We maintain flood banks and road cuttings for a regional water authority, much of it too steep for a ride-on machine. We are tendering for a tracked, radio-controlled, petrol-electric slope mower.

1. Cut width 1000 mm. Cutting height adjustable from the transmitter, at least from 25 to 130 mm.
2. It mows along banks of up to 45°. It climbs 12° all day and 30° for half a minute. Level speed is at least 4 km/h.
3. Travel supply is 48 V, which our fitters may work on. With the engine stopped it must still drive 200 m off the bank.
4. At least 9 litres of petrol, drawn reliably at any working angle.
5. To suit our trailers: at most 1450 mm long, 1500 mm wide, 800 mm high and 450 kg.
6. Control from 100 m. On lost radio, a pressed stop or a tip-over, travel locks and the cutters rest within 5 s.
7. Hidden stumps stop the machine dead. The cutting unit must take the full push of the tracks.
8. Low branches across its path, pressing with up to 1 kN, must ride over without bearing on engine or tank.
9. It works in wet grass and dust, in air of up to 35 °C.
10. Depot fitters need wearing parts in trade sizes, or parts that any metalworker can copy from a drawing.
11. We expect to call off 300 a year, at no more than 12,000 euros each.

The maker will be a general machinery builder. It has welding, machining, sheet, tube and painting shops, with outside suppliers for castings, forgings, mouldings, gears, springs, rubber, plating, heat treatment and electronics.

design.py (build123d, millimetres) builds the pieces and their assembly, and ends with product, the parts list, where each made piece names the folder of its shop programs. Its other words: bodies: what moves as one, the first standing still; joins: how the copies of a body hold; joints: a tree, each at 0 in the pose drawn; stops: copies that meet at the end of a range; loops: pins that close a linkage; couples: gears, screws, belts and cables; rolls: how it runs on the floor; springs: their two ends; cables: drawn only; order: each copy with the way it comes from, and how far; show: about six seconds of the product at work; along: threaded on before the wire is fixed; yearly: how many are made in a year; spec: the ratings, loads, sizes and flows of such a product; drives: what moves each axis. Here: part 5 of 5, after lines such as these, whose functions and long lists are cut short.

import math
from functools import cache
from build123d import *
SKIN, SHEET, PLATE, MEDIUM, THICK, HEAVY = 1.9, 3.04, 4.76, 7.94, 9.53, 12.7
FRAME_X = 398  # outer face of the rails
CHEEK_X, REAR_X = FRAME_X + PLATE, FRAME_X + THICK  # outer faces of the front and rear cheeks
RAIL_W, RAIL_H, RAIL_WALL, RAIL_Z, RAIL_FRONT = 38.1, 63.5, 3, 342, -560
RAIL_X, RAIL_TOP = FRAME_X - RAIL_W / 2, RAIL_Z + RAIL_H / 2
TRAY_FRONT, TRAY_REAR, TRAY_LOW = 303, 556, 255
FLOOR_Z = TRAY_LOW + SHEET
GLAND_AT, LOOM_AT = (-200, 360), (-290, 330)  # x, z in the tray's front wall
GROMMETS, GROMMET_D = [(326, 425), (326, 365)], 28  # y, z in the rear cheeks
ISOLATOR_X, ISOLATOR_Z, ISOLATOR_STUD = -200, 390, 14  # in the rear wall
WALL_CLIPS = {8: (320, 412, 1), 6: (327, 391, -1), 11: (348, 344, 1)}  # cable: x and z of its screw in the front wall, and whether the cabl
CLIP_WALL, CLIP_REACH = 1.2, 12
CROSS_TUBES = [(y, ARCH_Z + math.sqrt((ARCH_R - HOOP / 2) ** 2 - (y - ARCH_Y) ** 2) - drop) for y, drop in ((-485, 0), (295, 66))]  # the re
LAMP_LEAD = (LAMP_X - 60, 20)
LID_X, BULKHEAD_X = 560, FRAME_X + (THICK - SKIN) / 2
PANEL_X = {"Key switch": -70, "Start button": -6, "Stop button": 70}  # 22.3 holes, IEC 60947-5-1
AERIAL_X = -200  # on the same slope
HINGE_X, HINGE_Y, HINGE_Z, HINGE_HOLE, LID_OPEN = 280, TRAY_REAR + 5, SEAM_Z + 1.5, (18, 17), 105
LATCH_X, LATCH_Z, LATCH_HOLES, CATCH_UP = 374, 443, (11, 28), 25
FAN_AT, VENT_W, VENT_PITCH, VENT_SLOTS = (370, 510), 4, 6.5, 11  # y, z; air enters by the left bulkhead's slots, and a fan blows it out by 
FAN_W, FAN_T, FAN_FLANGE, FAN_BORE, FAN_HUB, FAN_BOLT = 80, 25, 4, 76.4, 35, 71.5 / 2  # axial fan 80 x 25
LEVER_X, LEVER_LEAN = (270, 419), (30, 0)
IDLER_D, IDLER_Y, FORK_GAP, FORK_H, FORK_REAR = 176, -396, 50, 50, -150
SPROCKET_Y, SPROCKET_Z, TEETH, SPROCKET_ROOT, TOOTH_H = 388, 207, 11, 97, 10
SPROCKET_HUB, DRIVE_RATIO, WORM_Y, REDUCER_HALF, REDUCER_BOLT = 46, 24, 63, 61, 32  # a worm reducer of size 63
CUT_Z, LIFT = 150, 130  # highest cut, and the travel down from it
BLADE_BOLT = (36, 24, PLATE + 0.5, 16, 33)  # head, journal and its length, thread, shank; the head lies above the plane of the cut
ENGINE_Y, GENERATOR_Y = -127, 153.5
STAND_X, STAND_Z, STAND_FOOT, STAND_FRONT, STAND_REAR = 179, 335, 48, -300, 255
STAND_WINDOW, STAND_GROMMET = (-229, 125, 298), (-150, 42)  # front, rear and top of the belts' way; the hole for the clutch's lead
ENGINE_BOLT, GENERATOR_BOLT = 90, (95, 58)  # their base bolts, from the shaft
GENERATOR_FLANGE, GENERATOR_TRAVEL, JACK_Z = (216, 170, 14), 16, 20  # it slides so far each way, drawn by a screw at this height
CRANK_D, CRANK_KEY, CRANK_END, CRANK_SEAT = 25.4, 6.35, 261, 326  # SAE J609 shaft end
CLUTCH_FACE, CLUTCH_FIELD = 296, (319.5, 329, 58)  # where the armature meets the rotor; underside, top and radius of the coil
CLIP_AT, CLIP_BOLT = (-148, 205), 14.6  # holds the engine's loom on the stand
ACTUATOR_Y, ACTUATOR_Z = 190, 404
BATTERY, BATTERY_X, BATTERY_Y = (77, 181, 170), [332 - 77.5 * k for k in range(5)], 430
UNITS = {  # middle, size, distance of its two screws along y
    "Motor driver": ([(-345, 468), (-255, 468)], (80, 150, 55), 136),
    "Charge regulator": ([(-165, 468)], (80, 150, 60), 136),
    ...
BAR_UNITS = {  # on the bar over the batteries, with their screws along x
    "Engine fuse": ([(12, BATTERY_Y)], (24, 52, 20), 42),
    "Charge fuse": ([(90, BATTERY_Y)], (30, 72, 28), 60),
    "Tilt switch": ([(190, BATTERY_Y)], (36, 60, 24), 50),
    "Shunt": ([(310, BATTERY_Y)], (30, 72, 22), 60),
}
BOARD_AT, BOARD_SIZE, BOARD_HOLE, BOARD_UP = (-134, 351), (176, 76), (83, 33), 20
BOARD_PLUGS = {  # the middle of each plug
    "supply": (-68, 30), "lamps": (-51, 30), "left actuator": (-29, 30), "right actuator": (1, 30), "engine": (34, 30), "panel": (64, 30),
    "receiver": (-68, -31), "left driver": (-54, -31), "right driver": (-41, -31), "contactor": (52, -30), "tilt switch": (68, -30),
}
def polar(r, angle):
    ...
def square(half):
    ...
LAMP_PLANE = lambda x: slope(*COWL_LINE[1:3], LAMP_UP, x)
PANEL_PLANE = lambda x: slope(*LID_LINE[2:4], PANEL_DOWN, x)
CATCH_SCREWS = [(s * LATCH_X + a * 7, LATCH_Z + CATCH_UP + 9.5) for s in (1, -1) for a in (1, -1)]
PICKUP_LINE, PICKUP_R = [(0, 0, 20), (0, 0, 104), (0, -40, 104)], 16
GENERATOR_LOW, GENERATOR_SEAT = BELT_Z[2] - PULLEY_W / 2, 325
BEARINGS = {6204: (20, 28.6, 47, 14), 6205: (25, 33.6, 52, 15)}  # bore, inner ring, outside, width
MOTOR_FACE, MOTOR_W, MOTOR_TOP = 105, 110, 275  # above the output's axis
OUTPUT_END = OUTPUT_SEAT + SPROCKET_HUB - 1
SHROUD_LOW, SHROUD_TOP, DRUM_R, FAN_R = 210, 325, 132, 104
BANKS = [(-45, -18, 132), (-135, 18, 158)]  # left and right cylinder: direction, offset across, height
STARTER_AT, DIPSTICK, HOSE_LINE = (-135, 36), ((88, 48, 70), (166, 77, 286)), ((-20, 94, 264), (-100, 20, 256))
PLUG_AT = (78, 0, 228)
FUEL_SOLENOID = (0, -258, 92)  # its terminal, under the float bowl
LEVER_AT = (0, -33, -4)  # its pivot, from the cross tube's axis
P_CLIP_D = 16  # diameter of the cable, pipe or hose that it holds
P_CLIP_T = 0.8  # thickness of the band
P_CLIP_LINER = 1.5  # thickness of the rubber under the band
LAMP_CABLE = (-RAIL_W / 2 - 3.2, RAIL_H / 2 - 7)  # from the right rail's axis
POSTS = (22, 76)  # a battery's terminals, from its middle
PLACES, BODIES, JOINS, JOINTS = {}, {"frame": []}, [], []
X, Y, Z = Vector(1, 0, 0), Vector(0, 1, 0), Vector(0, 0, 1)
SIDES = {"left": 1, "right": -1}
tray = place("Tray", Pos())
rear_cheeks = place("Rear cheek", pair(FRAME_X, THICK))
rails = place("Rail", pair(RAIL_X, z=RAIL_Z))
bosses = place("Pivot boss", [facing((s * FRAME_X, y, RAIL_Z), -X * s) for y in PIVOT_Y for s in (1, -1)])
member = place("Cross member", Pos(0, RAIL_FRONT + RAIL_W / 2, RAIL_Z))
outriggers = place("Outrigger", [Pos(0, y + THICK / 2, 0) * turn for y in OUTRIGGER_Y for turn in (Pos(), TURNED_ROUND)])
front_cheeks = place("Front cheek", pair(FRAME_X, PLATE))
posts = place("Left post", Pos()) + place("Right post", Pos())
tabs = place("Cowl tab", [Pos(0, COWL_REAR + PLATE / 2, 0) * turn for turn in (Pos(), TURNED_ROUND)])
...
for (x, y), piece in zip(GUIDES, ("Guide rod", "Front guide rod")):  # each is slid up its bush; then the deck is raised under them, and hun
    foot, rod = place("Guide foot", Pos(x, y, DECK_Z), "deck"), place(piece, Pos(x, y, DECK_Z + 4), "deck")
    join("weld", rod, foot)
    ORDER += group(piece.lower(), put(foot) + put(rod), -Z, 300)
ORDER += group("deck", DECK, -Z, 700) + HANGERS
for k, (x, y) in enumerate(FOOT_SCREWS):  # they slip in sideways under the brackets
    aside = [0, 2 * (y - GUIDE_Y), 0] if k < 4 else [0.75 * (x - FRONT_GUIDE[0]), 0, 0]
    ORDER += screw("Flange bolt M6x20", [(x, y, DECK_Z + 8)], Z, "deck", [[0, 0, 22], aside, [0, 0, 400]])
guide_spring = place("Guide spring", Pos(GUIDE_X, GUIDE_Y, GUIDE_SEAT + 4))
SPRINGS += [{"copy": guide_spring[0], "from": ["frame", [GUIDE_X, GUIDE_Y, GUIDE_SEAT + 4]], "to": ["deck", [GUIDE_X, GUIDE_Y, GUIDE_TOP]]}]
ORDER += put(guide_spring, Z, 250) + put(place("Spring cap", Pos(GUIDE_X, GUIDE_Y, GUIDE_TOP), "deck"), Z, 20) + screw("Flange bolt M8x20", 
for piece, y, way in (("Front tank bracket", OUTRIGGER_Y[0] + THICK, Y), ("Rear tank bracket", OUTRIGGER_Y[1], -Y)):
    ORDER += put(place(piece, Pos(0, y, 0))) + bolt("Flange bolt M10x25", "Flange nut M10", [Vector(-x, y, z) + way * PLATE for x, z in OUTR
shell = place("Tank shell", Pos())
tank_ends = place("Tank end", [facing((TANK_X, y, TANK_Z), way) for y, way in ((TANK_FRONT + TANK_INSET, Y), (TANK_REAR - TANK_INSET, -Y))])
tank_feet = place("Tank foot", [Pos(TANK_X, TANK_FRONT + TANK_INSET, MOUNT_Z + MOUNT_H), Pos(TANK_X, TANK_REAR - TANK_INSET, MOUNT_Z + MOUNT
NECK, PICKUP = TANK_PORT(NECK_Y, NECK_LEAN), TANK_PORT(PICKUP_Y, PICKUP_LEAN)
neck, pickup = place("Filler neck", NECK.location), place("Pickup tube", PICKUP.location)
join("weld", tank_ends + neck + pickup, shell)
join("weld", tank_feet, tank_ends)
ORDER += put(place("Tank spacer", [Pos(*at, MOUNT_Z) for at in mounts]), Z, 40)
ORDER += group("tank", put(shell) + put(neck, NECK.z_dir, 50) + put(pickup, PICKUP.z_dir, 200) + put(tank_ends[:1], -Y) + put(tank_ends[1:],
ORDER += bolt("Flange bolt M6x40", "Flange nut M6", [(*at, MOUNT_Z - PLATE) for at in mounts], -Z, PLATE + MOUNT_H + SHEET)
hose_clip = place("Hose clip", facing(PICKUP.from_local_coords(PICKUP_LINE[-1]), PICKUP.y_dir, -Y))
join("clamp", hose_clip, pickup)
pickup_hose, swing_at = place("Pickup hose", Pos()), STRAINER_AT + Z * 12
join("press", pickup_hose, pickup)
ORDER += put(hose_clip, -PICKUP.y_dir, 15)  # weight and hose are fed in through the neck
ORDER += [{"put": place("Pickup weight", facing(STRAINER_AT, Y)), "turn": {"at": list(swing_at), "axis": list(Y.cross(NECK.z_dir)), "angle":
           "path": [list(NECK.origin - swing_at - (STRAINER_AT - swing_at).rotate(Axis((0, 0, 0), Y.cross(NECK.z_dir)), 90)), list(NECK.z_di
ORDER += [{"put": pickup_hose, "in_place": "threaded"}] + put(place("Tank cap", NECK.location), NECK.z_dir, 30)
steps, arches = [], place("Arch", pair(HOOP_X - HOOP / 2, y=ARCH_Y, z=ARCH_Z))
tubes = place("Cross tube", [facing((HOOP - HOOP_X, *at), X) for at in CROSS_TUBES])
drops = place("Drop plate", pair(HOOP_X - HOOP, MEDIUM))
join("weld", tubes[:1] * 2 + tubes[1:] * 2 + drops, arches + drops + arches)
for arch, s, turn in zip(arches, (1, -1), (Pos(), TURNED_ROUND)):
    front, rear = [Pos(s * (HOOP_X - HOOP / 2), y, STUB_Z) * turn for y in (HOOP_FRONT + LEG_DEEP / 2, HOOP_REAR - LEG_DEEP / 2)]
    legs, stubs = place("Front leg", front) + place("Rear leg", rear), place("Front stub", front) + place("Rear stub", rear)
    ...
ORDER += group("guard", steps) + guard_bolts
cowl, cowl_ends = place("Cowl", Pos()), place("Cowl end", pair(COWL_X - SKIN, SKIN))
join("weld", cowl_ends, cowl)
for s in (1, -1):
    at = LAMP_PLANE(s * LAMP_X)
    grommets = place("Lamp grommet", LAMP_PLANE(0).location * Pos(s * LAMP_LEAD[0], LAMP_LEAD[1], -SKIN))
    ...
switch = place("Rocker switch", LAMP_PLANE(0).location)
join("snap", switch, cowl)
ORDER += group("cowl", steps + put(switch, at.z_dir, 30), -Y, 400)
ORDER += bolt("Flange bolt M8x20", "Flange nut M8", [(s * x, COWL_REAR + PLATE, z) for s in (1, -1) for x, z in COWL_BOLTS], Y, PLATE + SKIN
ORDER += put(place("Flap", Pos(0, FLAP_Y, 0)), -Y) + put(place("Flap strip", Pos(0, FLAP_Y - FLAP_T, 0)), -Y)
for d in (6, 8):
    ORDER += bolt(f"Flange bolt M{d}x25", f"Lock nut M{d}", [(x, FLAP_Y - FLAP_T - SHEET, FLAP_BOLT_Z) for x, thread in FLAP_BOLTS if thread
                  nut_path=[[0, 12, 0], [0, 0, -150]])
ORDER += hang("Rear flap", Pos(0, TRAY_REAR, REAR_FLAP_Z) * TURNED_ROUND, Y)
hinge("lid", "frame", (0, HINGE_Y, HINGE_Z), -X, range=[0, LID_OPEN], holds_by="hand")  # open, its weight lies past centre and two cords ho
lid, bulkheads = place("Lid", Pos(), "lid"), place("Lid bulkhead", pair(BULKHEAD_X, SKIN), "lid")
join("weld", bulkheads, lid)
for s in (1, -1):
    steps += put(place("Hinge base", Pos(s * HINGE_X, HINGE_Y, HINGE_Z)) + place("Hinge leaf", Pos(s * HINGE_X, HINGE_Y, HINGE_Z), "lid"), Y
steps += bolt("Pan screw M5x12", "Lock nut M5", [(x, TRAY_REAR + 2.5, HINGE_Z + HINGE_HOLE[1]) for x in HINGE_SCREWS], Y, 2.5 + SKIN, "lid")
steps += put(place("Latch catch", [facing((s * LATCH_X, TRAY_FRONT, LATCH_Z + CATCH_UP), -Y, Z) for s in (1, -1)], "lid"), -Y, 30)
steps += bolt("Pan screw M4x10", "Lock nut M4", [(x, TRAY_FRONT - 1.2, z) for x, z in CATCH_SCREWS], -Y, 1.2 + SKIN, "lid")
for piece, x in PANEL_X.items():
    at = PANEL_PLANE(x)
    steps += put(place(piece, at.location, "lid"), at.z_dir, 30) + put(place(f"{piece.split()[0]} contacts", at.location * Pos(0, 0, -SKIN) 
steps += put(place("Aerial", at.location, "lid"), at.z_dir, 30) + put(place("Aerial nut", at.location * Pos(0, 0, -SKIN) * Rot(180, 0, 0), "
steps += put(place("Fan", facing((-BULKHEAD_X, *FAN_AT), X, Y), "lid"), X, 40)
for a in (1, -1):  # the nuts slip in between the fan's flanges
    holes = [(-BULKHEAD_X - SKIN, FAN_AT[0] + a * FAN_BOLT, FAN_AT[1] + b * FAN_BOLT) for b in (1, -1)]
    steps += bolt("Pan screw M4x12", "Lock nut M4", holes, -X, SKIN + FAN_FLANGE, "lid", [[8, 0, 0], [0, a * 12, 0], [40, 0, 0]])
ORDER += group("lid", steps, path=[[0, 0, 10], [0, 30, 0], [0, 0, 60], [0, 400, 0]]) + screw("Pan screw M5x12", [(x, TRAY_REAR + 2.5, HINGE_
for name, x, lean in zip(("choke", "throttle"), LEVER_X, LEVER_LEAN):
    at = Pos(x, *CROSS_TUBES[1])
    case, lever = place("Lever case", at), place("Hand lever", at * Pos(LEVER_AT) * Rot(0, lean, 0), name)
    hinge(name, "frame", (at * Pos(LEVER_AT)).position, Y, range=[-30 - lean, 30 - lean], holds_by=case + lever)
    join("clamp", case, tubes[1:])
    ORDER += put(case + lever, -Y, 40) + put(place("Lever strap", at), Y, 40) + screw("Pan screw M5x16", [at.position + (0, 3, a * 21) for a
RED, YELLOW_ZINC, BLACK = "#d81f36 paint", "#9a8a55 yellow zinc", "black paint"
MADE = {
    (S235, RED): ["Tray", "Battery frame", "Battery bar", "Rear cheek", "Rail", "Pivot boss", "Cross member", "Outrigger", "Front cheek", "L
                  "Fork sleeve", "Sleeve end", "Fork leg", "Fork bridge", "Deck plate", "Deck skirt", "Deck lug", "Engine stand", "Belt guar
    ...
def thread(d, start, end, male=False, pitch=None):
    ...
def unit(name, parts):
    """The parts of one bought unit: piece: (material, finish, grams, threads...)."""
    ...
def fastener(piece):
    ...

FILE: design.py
PLASTIC, GREY, ALUMINIUM = "black plastic", "#35393d plastic", "aluminium"
BARREL, RING_NUT = thread(22, (0, 0, -1), (0, 0, -14), True, 1), thread(22, (0, 0, 0), (0, 0, 15), pitch=1)
PIECES = {piece: {"folder": piece.lower().replace(" ", "_"), "material": material, "finish": finish} for (material, finish), pieces in MADE.items() for piece in pieces}
PIECES["Filler neck"]["threads"] = [thread(42, (0, 0, 105), (0, 0, 119), True, 2)]
PIECES["Blade bolt"]["threads"] = [thread(16, (0, 0, -8), (0, 0, -BLADE_BOLT[4]), True)]
PIECES["Sleeve end"]["threads"] = [thread(12, (0, 0, FORK_H / 2), (0, HEAVY, FORK_H / 2))]
PIECES |= {piece: fastener(piece) for piece in PLACES if piece.rpartition(" M")[2][:1].isdigit()}
PIECES |= {f"Bearing {n} {ring} ring": {"bought": f"sealed ball bearing {n}-{kind}", "material": "steel", "finish": "steel"} for n, kind in zip(BEARINGS, ("2RS", "2RS C3")) for ring in ("inner", "outer")}
PIECES |= {piece: {"bought": f"round-ended key {piece[4:].replace('x', ' x ')}, C45", "material": "steel", "finish": "steel"} for piece in PLACES if piece.startswith("Key ") and "x" in piece}
PIECES |= {piece: {"bought": f"wrapped mower V-belt B{inches} with aramid cords, for back idlers, 17 x 11, datum length {inches * 25.4 + 43:.0f}", "material": "rubber", "finish": "black rubber", "grams": 180}
           for piece, inches in (("Left belt", 35), ("Right belt", 39), ("Generator belt", 36))}
PIECES |= {f"Cable clip {d}": {"bought": f"nylon P-clip {d} mm, M5", "material": "PA6", "finish": PLASTIC, "grams": 1} for d in WALL_CLIPS}

for name, parts in {
    "V-twin petrol engine 764 cc, 19.9 kW at 3600 rpm, vertical shaft 25.4, with starter motor, fuel pump, filter, fuel solenoid 12 V, and shielded silencer with spark arrester": {
        "Engine block": (ALUMINIUM, "#77797c paint", 17500), "Crankshaft": ("steel", "blackened steel", 12000, thread(11.11, (0, 0, CRANK_END + 1 - STAND_Z), (0, 0, CRANK_END + 41 - STAND_Z), pitch=1.27)),
        "Engine sump": (ALUMINIUM, BLACK, 3500, *[thread(10, (*p, 0), (*p, 24)) for p in square(ENGINE_BOLT)]), "Engine shroud": ("PA6-GF30", GREY, 1500), "Fan ring": ("PA6-GF30", "#e0303c plastic", 80),
        "Fan screen": ("PA6-GF30", GREY, 120), "Air cleaner": ("PP", "#2a2c2f plastic", 700), "Cleaner cover": ("PP", GREY, 300), "Carburettor": ("zinc", "#2c2d30 paint", 1400), "Silencer": ("steel", BLACK, 3200),
        "Oil filter": ("steel", BLACK, 350), "Valve cover": (ALUMINIUM, ALUMINIUM, 280), "Starter": ("steel", BLACK, 2500), "Starter flange": (ALUMINIUM, ALUMINIUM, 350), "Starter boot": ("PVC", "#e23a30 plastic", 15),
        "Pump bracket": ("steel", "zinc steel", 110), "Fuel pump": ("PA6", PLASTIC, 160), "Fuel filter": ("PA6", "#f1ece4 plastic", 25), "Dipstick tube": ("PA6", PLASTIC, 90), "Dipstick cap": ("PA6", "#e8c04a plastic", 40),
        "Heat shield": ("steel", "zinc steel", 260), "Cylinder baffle": ("steel", "#5c6064 paint", 70), "Plug cap": ("silicone", "black rubber", 15), "Head bracket": ("steel", "zinc steel", 45),
        "Filter clip": ("spring steel", "zinc steel", 4), "Shroud bolt": ("steel", "zinc steel", 6)},
    "electromagnetic blade clutch with brake, 12 V 4 A, 140 N m, bore 25.4, output with two grooves B 112, rotor with one groove B 140": {
        "Crank pulley": ("steel", "zinc steel", 2000), "Clutch rotor": ("steel", "zinc steel", 1900), "Clutch field": ("steel and copper", BLACK, 800)},
    "brushless motor 48 V 1200 W 3000 rpm with Hall sensors and thermistor, 48 V spring brake 8 N m and worm reducer size 63, 24:1, shaft 30": {
        "Reducer case": (ALUMINIUM, BLACK, 4600, *[thread(10, (s * REDUCER_HALF, *p), (s * (REDUCER_HALF - 24), *p)) for s in (1, -1) for p in square(REDUCER_BOLT)]),
        "Reducer output": ("steel and bronze", "steel", 3100, thread(10, (0, 0, OUTPUT_END), (0, 0, OUTPUT_END - 26))), "Motor stator": ("aluminium and steel", BLACK, 4000), "Motor rotor": ("steel", "steel", 2300),
        "Motor brake": ("steel", BLACK, 900), "Breather": ("brass", "brass", 90)},
    "permanent-magnet generator 5 kW, three-phase 56 V at 4500 rpm, shaft 25": {
        "Generator case": ("aluminium and steel", BLACK, 8000, thread(8, (0, 80, JACK_Z), (0, 80 - 34, JACK_Z))),
        "Generator rotor": ("steel", "steel", 4000, thread(10, (0, 0, GENERATOR_LOW + 1 - STAND_Z), (0, 0, GENERATOR_LOW + 25 - STAND_Z)))},
    "electric linear actuator 24 V 60 W, 3000 N, 8 mm/s, stroke 100, with end switches and position potentiometer": {
        "Actuator housing": (ALUMINIUM, "#26282a paint", 820), "Actuator motor": ("steel", "#5c6064 paint", 520), "Actuator rod": ("stainless steel", "chrome", 480)},
    "rubber track 120 x 60 x 38 with steel cores and cords": {"Track": ("rubber", "#3d3f40 rubber", 9500)},
    "flat belt idler 112 with sealed ball bearing, bore 10": {"Jockey rim": ("steel", "zinc steel", 420), "Jockey hub": ("steel", "steel", 70)},
    "extension spring with hooks, wire 3.2, outside 24, free length 122, 4.6 N/mm, initial tension 35 N": {"Jockey spring": ("spring steel", "zinc steel", 115)},
    "large washer 8.4 x 24 x 2, ISO 7093": {"Large washer": ("steel", "zinc steel", 6)},
    "in-tank petrol pickup: limp FKM hose, bore 7.5, with brass weight and strainer": {"Pickup hose": ("rubber FKM", "black rubber", 20), "Pickup weight": ("brass", "brass", 100)},
    "hexagon bolt 7/16-20 UNF x 1 1/2, grade 8": {"Crank bolt 7-16x38": ("steel", "zinc steel", 40, thread(11.11, (0, 0, -1), (0, 0, -38), True, 1.27))},
    "flanged plain bush 20 x 23 x 16.5, flange 30, plastic": {"Flanged bush": ("acetal", GREY, 3)},
    "support ring 20 x 28 x 2, DIN 988 S": {"Support ring": ("spring steel", "blackened steel", 5)},
    "spring band clip 13 for fuel hose": {"Hose clip": ("spring steel", YELLOW_ZINC, 4)},
    "P-clip 16 mm, band 12 wide, rubber-lined steel, M5": {"P-clip band": ("zinc steel", "zinc steel", 6.8), "P-clip liner": ("rubber", "black rubber", 1.7)},
    "black UV-stabilised cable tie 4.8 x 300, drawn round the rail": {"Cable tie": ("PA6", PLASTIC, 2)},
    "vented fuel cap M42 x 2 with gasket and roll-over valve": {"Tank cap": ("PA6", GREY, 70, thread(42, (0, 0, 105), (0, 0, 119), pitch=2))},
    "LED light bar 10 to 30 V 18 W with brackets": {"Lamp housing": (ALUMINIUM, "#26282b paint", 280), "Lamp reflector": ("PC", "#e4e6e8 plastic", 25), "Lamp lens": ("PC", "clear", 5)},
    "rocker switch 250 V 6 A, snap-in 19.2 x 12.9": {"Rocker switch": ("PA6", "#b0202c plastic", 4)},
    "friction throttle lever with Bowden cable and tube clamp": {
        "Lever case": ("PA6", GREY, 90, *[thread(5, (0, -0.5, s * 21), (0, -14.5, s * 21)) for s in (1, -1)]), "Hand lever": ("PA6", "#e03a52 plastic", 25)},
    "tube clamp strap 28.6": {"Lever strap": ("steel", BLACK, 30)},
    "stop hinge 56 x 50, opens 105 degrees": {"Hinge base": ("zinc steel", "zinc steel", 50), "Hinge leaf": ("zinc steel", "zinc steel", 35)},
    "over-centre latch 75 with wire bail": {"Latch base": ("zinc steel", "chrome", 9), "Latch lever": ("zinc steel", "chrome", 12), "Latch bail": ("zinc steel", "chrome", 6)},
    "hook plate for an over-centre latch 75": {"Latch catch": ("zinc steel", "chrome", 5)},
    "clip-on rubber edge seal for 3 mm sheet": {"Edge seal": ("rubber EPDM", "black rubber", 40)},
    "self-adhesive rubber lip seal 4.5 x 18": {"Rear seal": ("rubber EPDM", "black rubber", 45)},
    "self-adhesive rubber seal strip 9.5 x 3.75": {"Cheek seal": ("rubber EPDM", "black rubber", 10)},
    "sealed lead-acid battery 12 V 20 Ah": {"Battery": ("lead and ABS", PLASTIC, 5900)},
    "brushless motor driver 48 V 50 A, 70 A peak, with pulse, Hall and thermistor inputs and brake output": {"Motor driver": (ALUMINIUM, ALUMINIUM, 750)},
    "three-phase rectifier and charge regulator 56 V 90 A, with shunt input that limits the battery's charge to 6 A": {"Charge regulator": (ALUMINIUM, ALUMINIUM, 900)},
    "DC converter 48 V to 24 V 10 A, common minus, with input fuse": {"Converter": (ALUMINIUM, ALUMINIUM, 300)},
    "axial fan 80 x 80 x 25, 24 V 2.4 W, 64 m3/h, brushless, IP55": {"Fan": ("PBT", PLASTIC, 74)},
    "contactor 48 V 150 A, coil 24 V": {"Contactor": ("PBT", PLASTIC, 350)},
    "fuse 125 A 70 V, slow, in holder": {"Pack fuse": ("PBT", PLASTIC, 80)},
    "fuse 100 A 70 V, slow, in holder": {"Charge fuse": ("PBT", PLASTIC, 80)},
    "blade fuse 10 A 32 V in holder": {"Engine fuse": ("PBT", PLASTIC, 25)},
    "shunt 150 A 75 mV on a base": {"Shunt": ("PBT", PLASTIC, 110)},
    "damped tilt switch, one break contact 24 V 1 A, opens at 55 degrees in every direction": {"Tilt switch": ("PBT", PLASTIC, 60)},
    "fuse 150 A 32 V, slow, in holder": {"Starter fuse": ("PBT", PLASTIC, 80)},
    "radio receiver 2.4 GHz, 8 channels, 5 V, with fail-safe and aerial socket": {"Receiver": ("ABS", PLASTIC, 20)},
    "puck aerial 2.4 GHz for a hole of 22, with nut and coaxial lead": {"Aerial": ("ASA", PLASTIC, 40, BARREL), "Aerial nut": ("PA6", PLASTIC, 4, thread(22, (0, 0, 0), (0, 0, 7), pitch=1))},
    "emergency stop button 22 mm, 40 mm head, twist release, one break contact 6 A": {"Stop button": ("PA6", "#d81f36 plastic", 30, BARREL), "Stop contacts": ("PA6", PLASTIC, 30, RING_NUT)},
    "push button 22 mm, green, one make contact 6 A": {"Start button": ("PA6", "#1d7a4a plastic", 15, BARREL), "Start contacts": ("PA6", PLASTIC, 30, RING_NUT)},
    "panel key switch 22 mm, 2 positions, one make contact 6 A": {"Key switch": ("zinc", "chrome", 45, BARREL), "Key contacts": ("PA6", PLASTIC, 30, RING_NUT)},
    "battery isolator switch 48 V 150 A for a hole of 22, terminals M8": {"Isolator": ("PA6", PLASTIC, 30, BARREL), "Isolator body": ("PA6 and copper", PLASTIC, 140, RING_NUT)},
    "cable gland M25 x 1.5, nylon, with insert for three cables": {"Gland": ("PA6", PLASTIC, 18, thread(25, (0, 0, -1), (0, 0, -12), True, 1.5))},
    "gland lock nut M25 x 1.5, nylon": {"Gland nut": ("PA6", PLASTIC, 4, thread(25, (0, 0, 0), (0, 0, 6), pitch=1.5))},
    "rubber grommet for a hole of 28 in plate of 10, bore 22": {"Grommet": ("rubber", "black rubber", 4)},
    "rubber grommet for a hole of 8, bore 5": {"Lamp grommet": ("rubber", "black rubber", 1)},
    "rubber grommet for a hole of 10 in plate of 5, bore 6": {"Stand grommet": ("rubber", "black rubber", 1)},
    "hexagon standoff M3 x 20, male and female, brass": {"Standoff": ("brass", "brass", 4, thread(3, (0, 0, 0), (0, 0, -6), True), thread(3, (0, 0, BOARD_UP), (0, 0, BOARD_UP - 7)))},
}.items():
    PIECES |= unit(name, parts)
PIECES["P-clip liner"]["flexible"] = True


# ================================================================ cables
# 56 V, 90 A   generator > three white leads > charge regulator > charge fuse > pack; by the shunt in the pack's minus, the regulator holds the charge to 6 A
# 48 V, 125 A  four blocks of 20 Ah in series > fuse > isolator > contactor > two drivers (50 A, 70 A peak), in 16 mm2; open, the isolator cuts all loads, and so stops the engine
#              each driver > its motor (three cores of 6 mm2), and its Hall sensors, thermistor and brake (nine cores)
# 24 V, 10 A   converter, behind the isolator > fuse on the control board > two lamps (0.8 A each, by the rocker switch), contactor coil,
#              and a bridge for each actuator, limited to 3.2 A (8.4 A in all); the board reads both potentiometers and keeps the two in step
#              the fan (0.1 A) runs while the key is on: its two cores go to the key's contact and to the minus of the panel's lead, behind the board's 1 A fuse
# 12 V, 150 A  fifth block, charged by the engine > fuse > starter
# 12 V, 10 A   fifth block > engine fuse > the board's relays > starter solenoid (3 A), blade clutch (4 A), fuel solenoid (0.3 A); a fourth relay grounds the ignition
#              a black lead joins the board's minus, at its supply plug, to the fifth block's minus, and so to the engine
#              the clutch is switched by radio only, never while starting; without current it brakes the cutters
# 5 V, 0.5 A   control board > receiver, with its aerial on the lid, and the potentiometers; the board sends each driver its pulses
# Stop loop    24 V > key > stop button > tilt switch > contactor coil and all relay coils: open, it cuts drivers, actuators, clutch and fuel, shuts the brakes and stops the engine
CABLES, WIRE = [], {"black": "black rubber", "red": "#c8261e rubber", "white": "#eeeae2 rubber"}


def cable(d, colour, *points):
    """A cable through points (place, way), or (body, place, way) where they aren't on the frame."""
    points = [p if len(p) == 3 else ("frame", *p) for p in points]
    CABLES.append({"d": d, "finish": WIRE[colour], "through": [[body, list(Vector(at)), list(Vector(way).normalized())] for body, at, way in points]})


def terminal(name, across, along, k=0):
    _, (w, _, high), span = (UNITS | BAR_UNITS)[name]
    return (PLACES[name][k] * Pos(across * w / 4, along * (span / 2 - 15), high + 5)).position


def post(k, pole):
    return Vector(BATTERY_X[k] - pole * POSTS[0], BATTERY_Y - POSTS[1], BATTERY_TOP + 8)


def plug(name):
    return Vector(*BOARD_AT, FLOOR_Z + BOARD_UP + 1.6) + BOARD_PLUGS[name]


def over(a, b, z):
    """The points of a bow that leaves a upward, runs level at z, and comes down on b."""
    run = Vector(b.X - a.X, b.Y - a.Y, 0)
    r = min(run.length / 2, z - max(a.Z, b.Z))
    turn, on = run.normalized() * r, lambda p, high: Vector(p.X, p.Y, high)
    level = [(on(a, z) + turn, run), (on(b, z) - turn, run)][:1 + (run.length > 2 * r + 5)]
    return [(a, Z), *[(on(a, z - r), Z)] * (z - r > a.Z + 5), *level, *[(on(b, z - r), -Z)] * (z - r > b.Z + 5), (b, -Z)]


ISOLATOR_IN, ISOLATOR_OUT = [Vector(ISOLATOR_X + a * ISOLATOR_STUD, TRAY_REAR - SHEET - 40, ISOLATOR_Z) for a in (1, -1)]
for k in range(3):
    cable(8, "black", (post(k, 1) - (6, 0, 3), -X), (post(k + 1, -1) + (6, 0, -3), -X))
cable(8, "red", *over(post(3, 1), terminal("Pack fuse", 1, -1), 480))
cable(8, "red", (terminal("Pack fuse", -1, 1), Z), ((-320, 374, 350), (1, 1, 3)), ((-235, 440, 392), (1, 1, 0)), (ISOLATOR_IN, Y))
cable(8, "red", (ISOLATOR_OUT, -Y), ((-250, 440, 404), (-1, -1, 0)), ((-325, 360, 380), (-2, -2, -1)), (terminal("Contactor", 1, -1), -Z))
for k, side in enumerate(("right", "left")):
    cable(8, "red", *over(terminal("Contactor", -1, 1), terminal("Motor driver", -1, 1, k), 375 + 10 * k))
    cable(8, "black", (terminal("Shunt", -1, 1), Z), ((260, 424, 495 + 10 * k), -X), ((-40, 440, 495 + 10 * k), -X), ((-180, 462, 470 + 10 * k), (-4, 1, -2)), (terminal("Motor driver", 1, 1, k), -Z))
    cable(4, "black", *over(plug(f"{side} driver"), terminal("Motor driver", -1, -1, k), 345))
cable(8, "black", *over(post(0, -1), terminal("Shunt", -1, -1), 495))
cable(8, "red", *over(terminal("Charge regulator", 1, -1), terminal("Charge fuse", 1, -1), 520))
cable(8, "red", *over(terminal("Charge fuse", -1, 1), post(3, 1), 500))
for d, across in ((8, 1), (3, -1)):  # the regulator's minus, and its lead to the shunt
    cable(d, "black", (terminal("Charge regulator", across, 1), Z), ((-135, 470, 430), (1, -1, 2)), ((-50, 452, 494 - d), X), ((255, 448, 498 - d), X), (terminal("Shunt", 1, across), -Z))
cable(4, "red", (ISOLATOR_OUT, -Y), ((-170, 492, 385), X), ((-85, 512, 350), (1, 0, -2)), (terminal("Converter", 1, 1), -Z))
cable(4, "black", *over(terminal("Charge regulator", 1, 1), terminal("Converter", -1, 1), 350))
cable(4, "red", *over(post(4, 1), terminal("Engine fuse", -1, -1), 482))
cable(4, "red", *over(terminal("Engine fuse", 1, 1), plug("supply"), 484))
cable(4, "black", *over(post(4, -1), plug("supply"), 468))
cable(4, "black", *over(terminal("Tilt switch", -1, 1), plug("tilt switch"), 490))
cable(6, "black", *over(terminal("Converter", -1, -1), plug("supply"), 345))
cable(3, "black", *over(plug("receiver"), terminal("Receiver", 1, -1), 315))
cable(4, "black", *over(plug("contactor"), terminal("Contactor", -1, -1), 360))

blocks = [PANEL_PLANE(x).from_local_coords((0, 0, -SKIN - 40)) for x in PANEL_X.values()]
inward = -PANEL_PLANE(0).z_dir
cable(6, "black", (plug("panel"), Z), ((-85, 420, 370), (0, 1, 1)), ((-80, 500, 430), (0, 1, 1)), ((-110, 532, 455), -X), ("lid", (-135, 500, 465), -Y), ("lid", (-100, 470, 468), X), ("lid", blocks[0], -inward))
for a, b in zip(blocks, blocks[1:]):
    cable(5, "black", ("lid", a, inward), ("lid", (a + b) / 2 + inward * 28, X), ("lid", b, -inward))
cable(3, "black", ("lid", blocks[0], inward), ("lid", (-88, 478, 474), (-1, -1, 0)), ("lid", (-170, 440, 520), (-3, -1, 1)), ("lid", (-365, 432, 520), -X),
      ("lid", (FAN_T / 2 - BULKHEAD_X, FAN_AT[0] + FAN_W / 2, FAN_AT[1]), -Y))  # fan
cable(3, "black", (terminal("Receiver", -1, 1), Z), ((-255, 420, 370), (0, 1, 1)), ((-262, 500, 430), (0, 1, 1)), ((-250, 534, 455), X), ("lid", (-232, 505, 478), (0.3, -1, 0.3)),
      ("lid", PANEL_PLANE(AERIAL_X).from_local_coords((0, 0, -14)), -inward))

(HOLE_Y, HIGH_Z), (_, LOW_Z) = GROMMETS
CLIPPED = {d: [((x + dx, TRAY_FRONT + SHEET + CLIP_WALL + d / 2, z + up * CLIP_REACH), X) for dx in (-30, 5)] for d, (x, z, up) in WALL_CLIPS.items()}
for k, (side, s) in enumerate(reversed(SIDES.items())):
    out, motor_y = X * s, SPROCKET_Y + WORM_Y
    hole = lambda dy, z: [((s * (FRAME_X - 4), HOLE_Y + dy, z), out), ((s * (REAR_X + 4), HOLE_Y + dy, z), out)]
    lead = terminal("Motor driver", 1, -1, k)
    inside = lambda d, z: [((-150, 375, z + 20), (2, -1, 0)), ((-40, HOLE_Y, z), X), *CLIPPED[d]] if s > 0 else [((lead.X - 2, 372, z + 8), -Y)]
    cable(11, "black", (lead, Z), *inside(11, LOW_Z), *hole(0, LOW_Z - 4), ((s * 445, HOLE_Y + 36, LOW_Z - 4), Y), ((s * 445, motor_y - MOTOR_W / 2, LOW_Z - 4), Y))
    cable(6, "black", (lead, Z), *inside(6, LOW_Z + 12), *hole(0, LOW_Z + 6), ((s * 430, 345, 410), Z), ((s * 438, 372, 490), (0, 1, 1)), ((s * 446, motor_y - 42.4, 498), Y))
    ram_y, ram_z = ACTUATOR_Y - 24, ACTUATOR_Z + 62
    inside = [((-60, 345, HIGH_Z - 10), (2, -1, 0.5)), ((20, HOLE_Y - 4, HIGH_Z), X), *CLIPPED[8]] if s > 0 else [((-260, 350, HIGH_Z), (-4, -1, 0))]
    cable(8, "black", (plug(f"{side} actuator"), Z), *inside, *hole(-4, HIGH_Z), ((s * 434, 296, HIGH_Z + 2), -Y), ((s * 410, 240, 440), (-s, -2, 0.4)), (f"{side} actuator", (s * RAIL_X, ram_y + 7, ram_z - 10), -Y))

rocker = LAMP_PLANE(0).from_local_coords((0, 0, -17))
cable(6, "black", (plug("lamps"), Z), ((-260, 360, HIGH_Z + 8), (-4, -1, 0)), *[((-x, HOLE_Y + 5, HIGH_Z), -X) for x in (FRAME_X - 12, REAR_X + 4)], ((-442, 300, 410), (0, -2, -1)),
      *[((LAMP_CABLE[0] - RAIL_X, y, RAIL_Z + LAMP_CABLE[1]), -Y) for y in (170, -270)], ((-409, -340, 378), -Y), ((-409, -450, 378), -Y), ((-409, -490, 430), Z), ((-360, -530, 480), (2, -1, 0)), ((-60, -590, 484), X), (rocker, LAMP_PLANE(0).z_dir))
for s in (1, -1):
    lead, up = lambda z: LAMP_PLANE(0).from_local_coords((s * LAMP_LEAD[0], LAMP_LEAD[1], z)), LAMP_PLANE(0).z_dir
    cable(5, "black", (rocker, -up), ((s * 50, -606, 492), X * s), ((s * 310, -590, 510), X * s), (lead(-10), up), (lead(19.2), up))

for k in range(3):  # generator
    dx, dz = polar(4, 90 + 120 * k)
    x, z = GLAND_AT[0] + dx, GLAND_AT[1] + dz
    cable(6, "white", (terminal("Charge regulator", -1, -1), Z), ((x + 8, 370, z + 4), -Y), ((x, TRAY_FRONT + 14, z), -Y), ((x, TRAY_FRONT - 27, z), -Y), ((-172, 258, 352 + 10 * k), (1, 0, 0.2 * k)),
          ("deck", (-112, 245, 410 + 8 * k), (0.4, 0, 1)), ("deck", (-96, GENERATOR_Y + 44, 454 + 13 * k), -Y))

solenoid = Vector(STARTER_AT[0], ENGINE_Y + STARTER_AT[1], STAND_Z)
cable(7, "red", *over(post(4, 1), terminal("Starter fuse", 1, -1), 466))
for k, (d, colour, start, end) in enumerate((
    (7, "red", [(terminal("Starter fuse", -1, 1), Z)], [("deck", (-165, 40, 352), -Y), ("deck", solenoid + (-42, 60, 56), Z)]),
    (7, "black", [(post(4, -1), Z), ((-200, 400, 426), -X), ((-280, 372, 356), (-1, -2, -2))], [("deck", (-136, 60, 348), -Y), ("deck", (-100, ENGINE_Y + 150, 342), -Y)]),
    (7, "white", [(plug("engine"), Z), ((-200, 400, 390), -X), ((-274, 366, 348), (-1, -2, -2))], [("deck", (-150, 60, 375), (0, -1, 0.3)), ("deck", solenoid + (-8, 77, 84), -Y)]),
)):
    dx, dz = polar(4.1, 90 + 120 * k)
    x, z, row = LOOM_AT[0] + dx, LOOM_AT[1] + dz, 257 + 7 * k
    clipped = [("deck", (CLIP_AT[0] + dx, CLIP_AT[1] + y, STAND_Z + P_CLIP_D / 2 + P_CLIP_LINER + P_CLIP_T + dz), -Y) for y in (14, -14)]
    cable(d, colour, *start, ((x, TRAY_FRONT + 14, z), -Y), ((x, TRAY_FRONT - 27, z), -Y), ((-280, row, 300), (0.3, 0, -1)), ((-235, row + 4, 268), X),  # this loop pays out as the deck sinks
          ("deck", (-178, row + 10, 315), (1, 0, 2)), ("deck", (-157, row - 6, 350), (0.3, -1, 0.2)), *clipped, *end)
ON_ENGINE = lambda *p: (ENGINE * Pos(*p)).position
harness = ("deck", solenoid + (-8, 77, 84), Y)  # the white lead branches here, to the clutch and the fuel solenoid
cable(5, "black", harness, *[("deck", (*STAND_GROMMET, STAND_Z + z), -Z) for z in (40, 0)], ("deck", (-140, 15, 323), -Y), ("deck", (-122, -70, 324), (1, -3, 0)), ("deck", (-CLUTCH_FIELD[2], ENGINE_Y, 325), X))
cable(4, "black", harness, ("deck", (-128, 4, 385), (0.3, 0, -1)), ("deck", (-118, -50, 368), -Y), ("deck", (-116, -170, 366), -Y), ("deck", (-40, -300, 372), (1, -2, 0)),
      ("deck", (0, -372, 398), (0, -1, 1)), ("deck", ON_ENGINE(*FUEL_SOLENOID), Z))
for head, s, (_, _, high) in zip((left_head, right_head), (1, -1), BANKS):  # ignition leads
    x, _, z = PLUG_AT
    cable(7, "black", ("deck", (head * Pos(s * x, 22, z)).position, Z), ("deck", (head * Pos(s * x, SHROUD_LOW - high, z - 20)).position, Z))

for x, down, k in zip(LEVER_X, (95, 196), (0, 1)):  # Bowden cables
    y, z = CROSS_TUBES[1][0] + LEVER_AT[1], CROSS_TUBES[1][1] - 24
    way = [("deck", (135, 190, 400), -Y), ("deck", (150, 60, 392), -Y), ("deck", (214, -30, 400), (1, -2, 0))] if k == 0 else [("deck", (205, 190, 385), -Y), ("deck", (222, -30, 390), -Y)]
    cable(5, "black", ((x - 50, y, z), -X), ((x - 125, y - 26 * k, z - 12), (-3, -k, -1)), ((down, y - 8 * k, 520), -Z), *way, ("deck", (226, -110, 468 + 8 * k), (0, -1, 1.2)),
          ("deck", (176, -190, 527 + 8 * k), (-1, -1, 0)), ("deck", (92, -276, 527 + 8 * k), (-1, -1, 0)), ("deck", (76, -350, 527 + 8 * k), -Y), ("deck", (39, -395, 522 + 12 * k), -X))
outlet, inlet = PICKUP.from_local_coords(PICKUP_LINE[-1]), (FILTER * Pos(0, 0, -1)).position - FILTER.position
cable(13, "black", (outlet, -PICKUP.y_dir), ((-444, -122, 505), (0.2, 0.2, -1)), ((-438, -152, 446), (0, -1, -0.5)), ((-434, -215, 450), (0.3, -1, 0.5)), ((-388, -240, 474), X),
      ((-325, -226, 472), (1, 0.3, -0.2)), ("deck", FILTER.position, -inlet))  # fuel hose; the loop behind the tank pays out as the deck sinks
for s in (1, -1):  # cords that hold the open lid, from a latch's screw to one of its catch
    x, y = s * LATCH_X, TRAY_FRONT + SHEET + 6
    cable(3, "black", ((x, y, LATCH_Z - LATCH_HOLES[0]), Y), ((x, y + 50, 450), Y), ((x, y + 180, 458), Y), ("lid", (x - s * 30, y + 180, 478), -Y), ("lid", (x - s * 7, y, CATCH_SCREWS[0][1]), -Y))


product = {
    "name": "Tracked remote-control slope mower",
    "yearly": 300,
    "pieces": PIECES,
    "bodies": BODIES,
    "joins": JOINS,
    "joints": JOINTS,
    "loops": LOOPS,
    "couples": COUPLES,
    "springs": SPRINGS,
    "stops": [{"joint": "lid", "at": LID_OPEN, "between": ["Hinge leaf-1", "Hinge base-1"]}],
    "drives": DRIVES,  # the engine's speed is set by hand at the throttle; the cutters follow it through the clutch
    "rolls": {"along": [0, -1, 0], "wheels": []},
    "cables": CABLES,
    "order": ORDER,
    "show": [{"move": {"lift": -110}, "seconds": 1.5}, {"move": {"crankshaft": 1800, "roll": 600, "left sprocket": 327, "right sprocket": 327}, "seconds": 3, "steady": True}, {"move": {"lift": 0}, "seconds": 1.5}],
    "spec": {"size": [1360, 1285, 778], "grams": 368000, "volts": 48,
             "work": [{"drive": "left ram", "by": "motor", "out": "lift", "travel": LIFT, "newtons": 1100, "rated": 3000}],
             "flows": [{"of": "petrol", "bar": 0, "in": list(NECK.from_local_coords((0, 0, 110))), "out": list(outlet + PICKUP.y_dir * 3), "bore": 5}],
             "loads": [{"joint": "left sprocket", "newton_metres": 160}, {"joint": "left cutter", "newton_metres": 24}]},
}
